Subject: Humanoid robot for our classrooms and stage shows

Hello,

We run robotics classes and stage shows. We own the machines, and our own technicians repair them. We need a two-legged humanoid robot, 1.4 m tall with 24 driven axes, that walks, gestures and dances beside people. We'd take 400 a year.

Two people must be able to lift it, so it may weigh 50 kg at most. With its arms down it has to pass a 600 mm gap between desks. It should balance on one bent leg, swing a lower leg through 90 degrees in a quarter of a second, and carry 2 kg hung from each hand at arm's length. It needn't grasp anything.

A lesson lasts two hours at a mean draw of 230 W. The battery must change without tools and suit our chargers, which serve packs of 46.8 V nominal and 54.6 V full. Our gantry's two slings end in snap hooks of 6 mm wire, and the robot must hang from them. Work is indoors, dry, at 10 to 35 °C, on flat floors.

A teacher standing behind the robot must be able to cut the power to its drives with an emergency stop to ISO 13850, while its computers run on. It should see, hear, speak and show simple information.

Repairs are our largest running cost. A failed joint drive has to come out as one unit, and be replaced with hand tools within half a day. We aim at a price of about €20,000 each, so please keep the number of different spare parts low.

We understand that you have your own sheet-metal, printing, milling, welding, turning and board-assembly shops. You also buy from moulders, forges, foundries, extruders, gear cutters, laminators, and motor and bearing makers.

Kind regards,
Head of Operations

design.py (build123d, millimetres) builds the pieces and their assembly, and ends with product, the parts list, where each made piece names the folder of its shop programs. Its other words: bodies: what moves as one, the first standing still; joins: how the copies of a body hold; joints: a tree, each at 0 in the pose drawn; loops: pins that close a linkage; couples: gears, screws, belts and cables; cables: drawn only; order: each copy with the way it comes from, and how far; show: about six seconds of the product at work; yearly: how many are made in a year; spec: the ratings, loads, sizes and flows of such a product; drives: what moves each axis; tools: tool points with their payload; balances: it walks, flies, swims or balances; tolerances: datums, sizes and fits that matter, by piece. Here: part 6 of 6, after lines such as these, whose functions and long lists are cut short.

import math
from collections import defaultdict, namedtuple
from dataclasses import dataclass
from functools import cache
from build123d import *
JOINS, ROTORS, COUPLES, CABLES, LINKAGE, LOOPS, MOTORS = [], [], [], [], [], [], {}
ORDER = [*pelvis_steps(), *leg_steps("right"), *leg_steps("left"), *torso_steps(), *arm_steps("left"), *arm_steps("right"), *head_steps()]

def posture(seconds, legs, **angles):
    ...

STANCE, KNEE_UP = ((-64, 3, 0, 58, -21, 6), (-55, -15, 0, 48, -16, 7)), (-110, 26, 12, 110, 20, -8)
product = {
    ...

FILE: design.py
    # Rails: 46.8 V (54.6 V full), 5 A mean, from the battery through its socket, two 10 AWG leads and the power board's 50 A fuse. Two cut-off switches in series pass it to
    #   the trunk (12 AWG) and, through a 20 A fuse, to both arms and the neck (16 AWG). The hub board fuses each leg (30 A, 14 AWG), the waist (15 A) and the inertial unit (1 A). All others are PTFE wires.
    #   12 V 4 A from the power board's converter feeds both computers and their fans; their 5 V feeds cameras, display, microphones, speakers and visor lamp.
    #   Above 57 V a chopper on the power board burns what the motors feed back in the braking resistor; it works with the switches open too.
    # Each motor, its thermistor and its two encoders end on the driver board in its own module (peak 71 A a phase large, 32 A small); there are no brakes.
    # Power and CAN (one bus for waist and legs, one for arms and neck) share one cable from socket to socket, two on each module, and a terminator ends each limb:
    #   power board, trunk, hub; hub, waist; hub, inertial unit, rear lamp; hub, hip pitch, hip roll, hip yaw, knee, upper and lower ankle;
    #   power board, shoulder pitch, shoulder roll, arm yaw, elbow, twist; power board, neck.
    # Each of the stop button's two contacts holds one cut-off switch on: if either opens, the drives lose their supply, and the computers run on.
    "cables": CABLES,
    "order": ORDER,  # leads are threaded with their crimped contacts, which then latch in the plugs, and each ball stud is screwed in by its hexagon
    "show": [posture(1.5, STANCE, waist=-35, neck=25, shoulder_pitch=(-60, -20), shoulder_roll=(70, 110), arm_yaw=(20, 40), elbow=-70, forearm_twist=60),
             posture(1.5, (STANCE[0], KNEE_UP), waist=30, neck=-25, shoulder_pitch=(-150, 20), shoulder_roll=(30, 60), elbow=(-10, -90), forearm_twist=-60),
             posture(1, STANCE, shoulder_pitch=-70, shoulder_roll=40, arm_yaw=-30, elbow=-100),
             posture(1.5, (KNEE_UP, STANCE[1]), waist=-30, neck=25, shoulder_pitch=(20, -150), shoulder_roll=(60, 30), elbow=(-90, -10), forearm_twist=60),
             posture(1, STANCE, shoulder_roll=60, elbow=-60),
             {"move": dict.fromkeys(posture(0, STANCE)["move"], 0), "seconds": 1}],
    "spec": {"grams": 47000, "volts": 46.8, "watts": 230, "run_hours": 2},
}
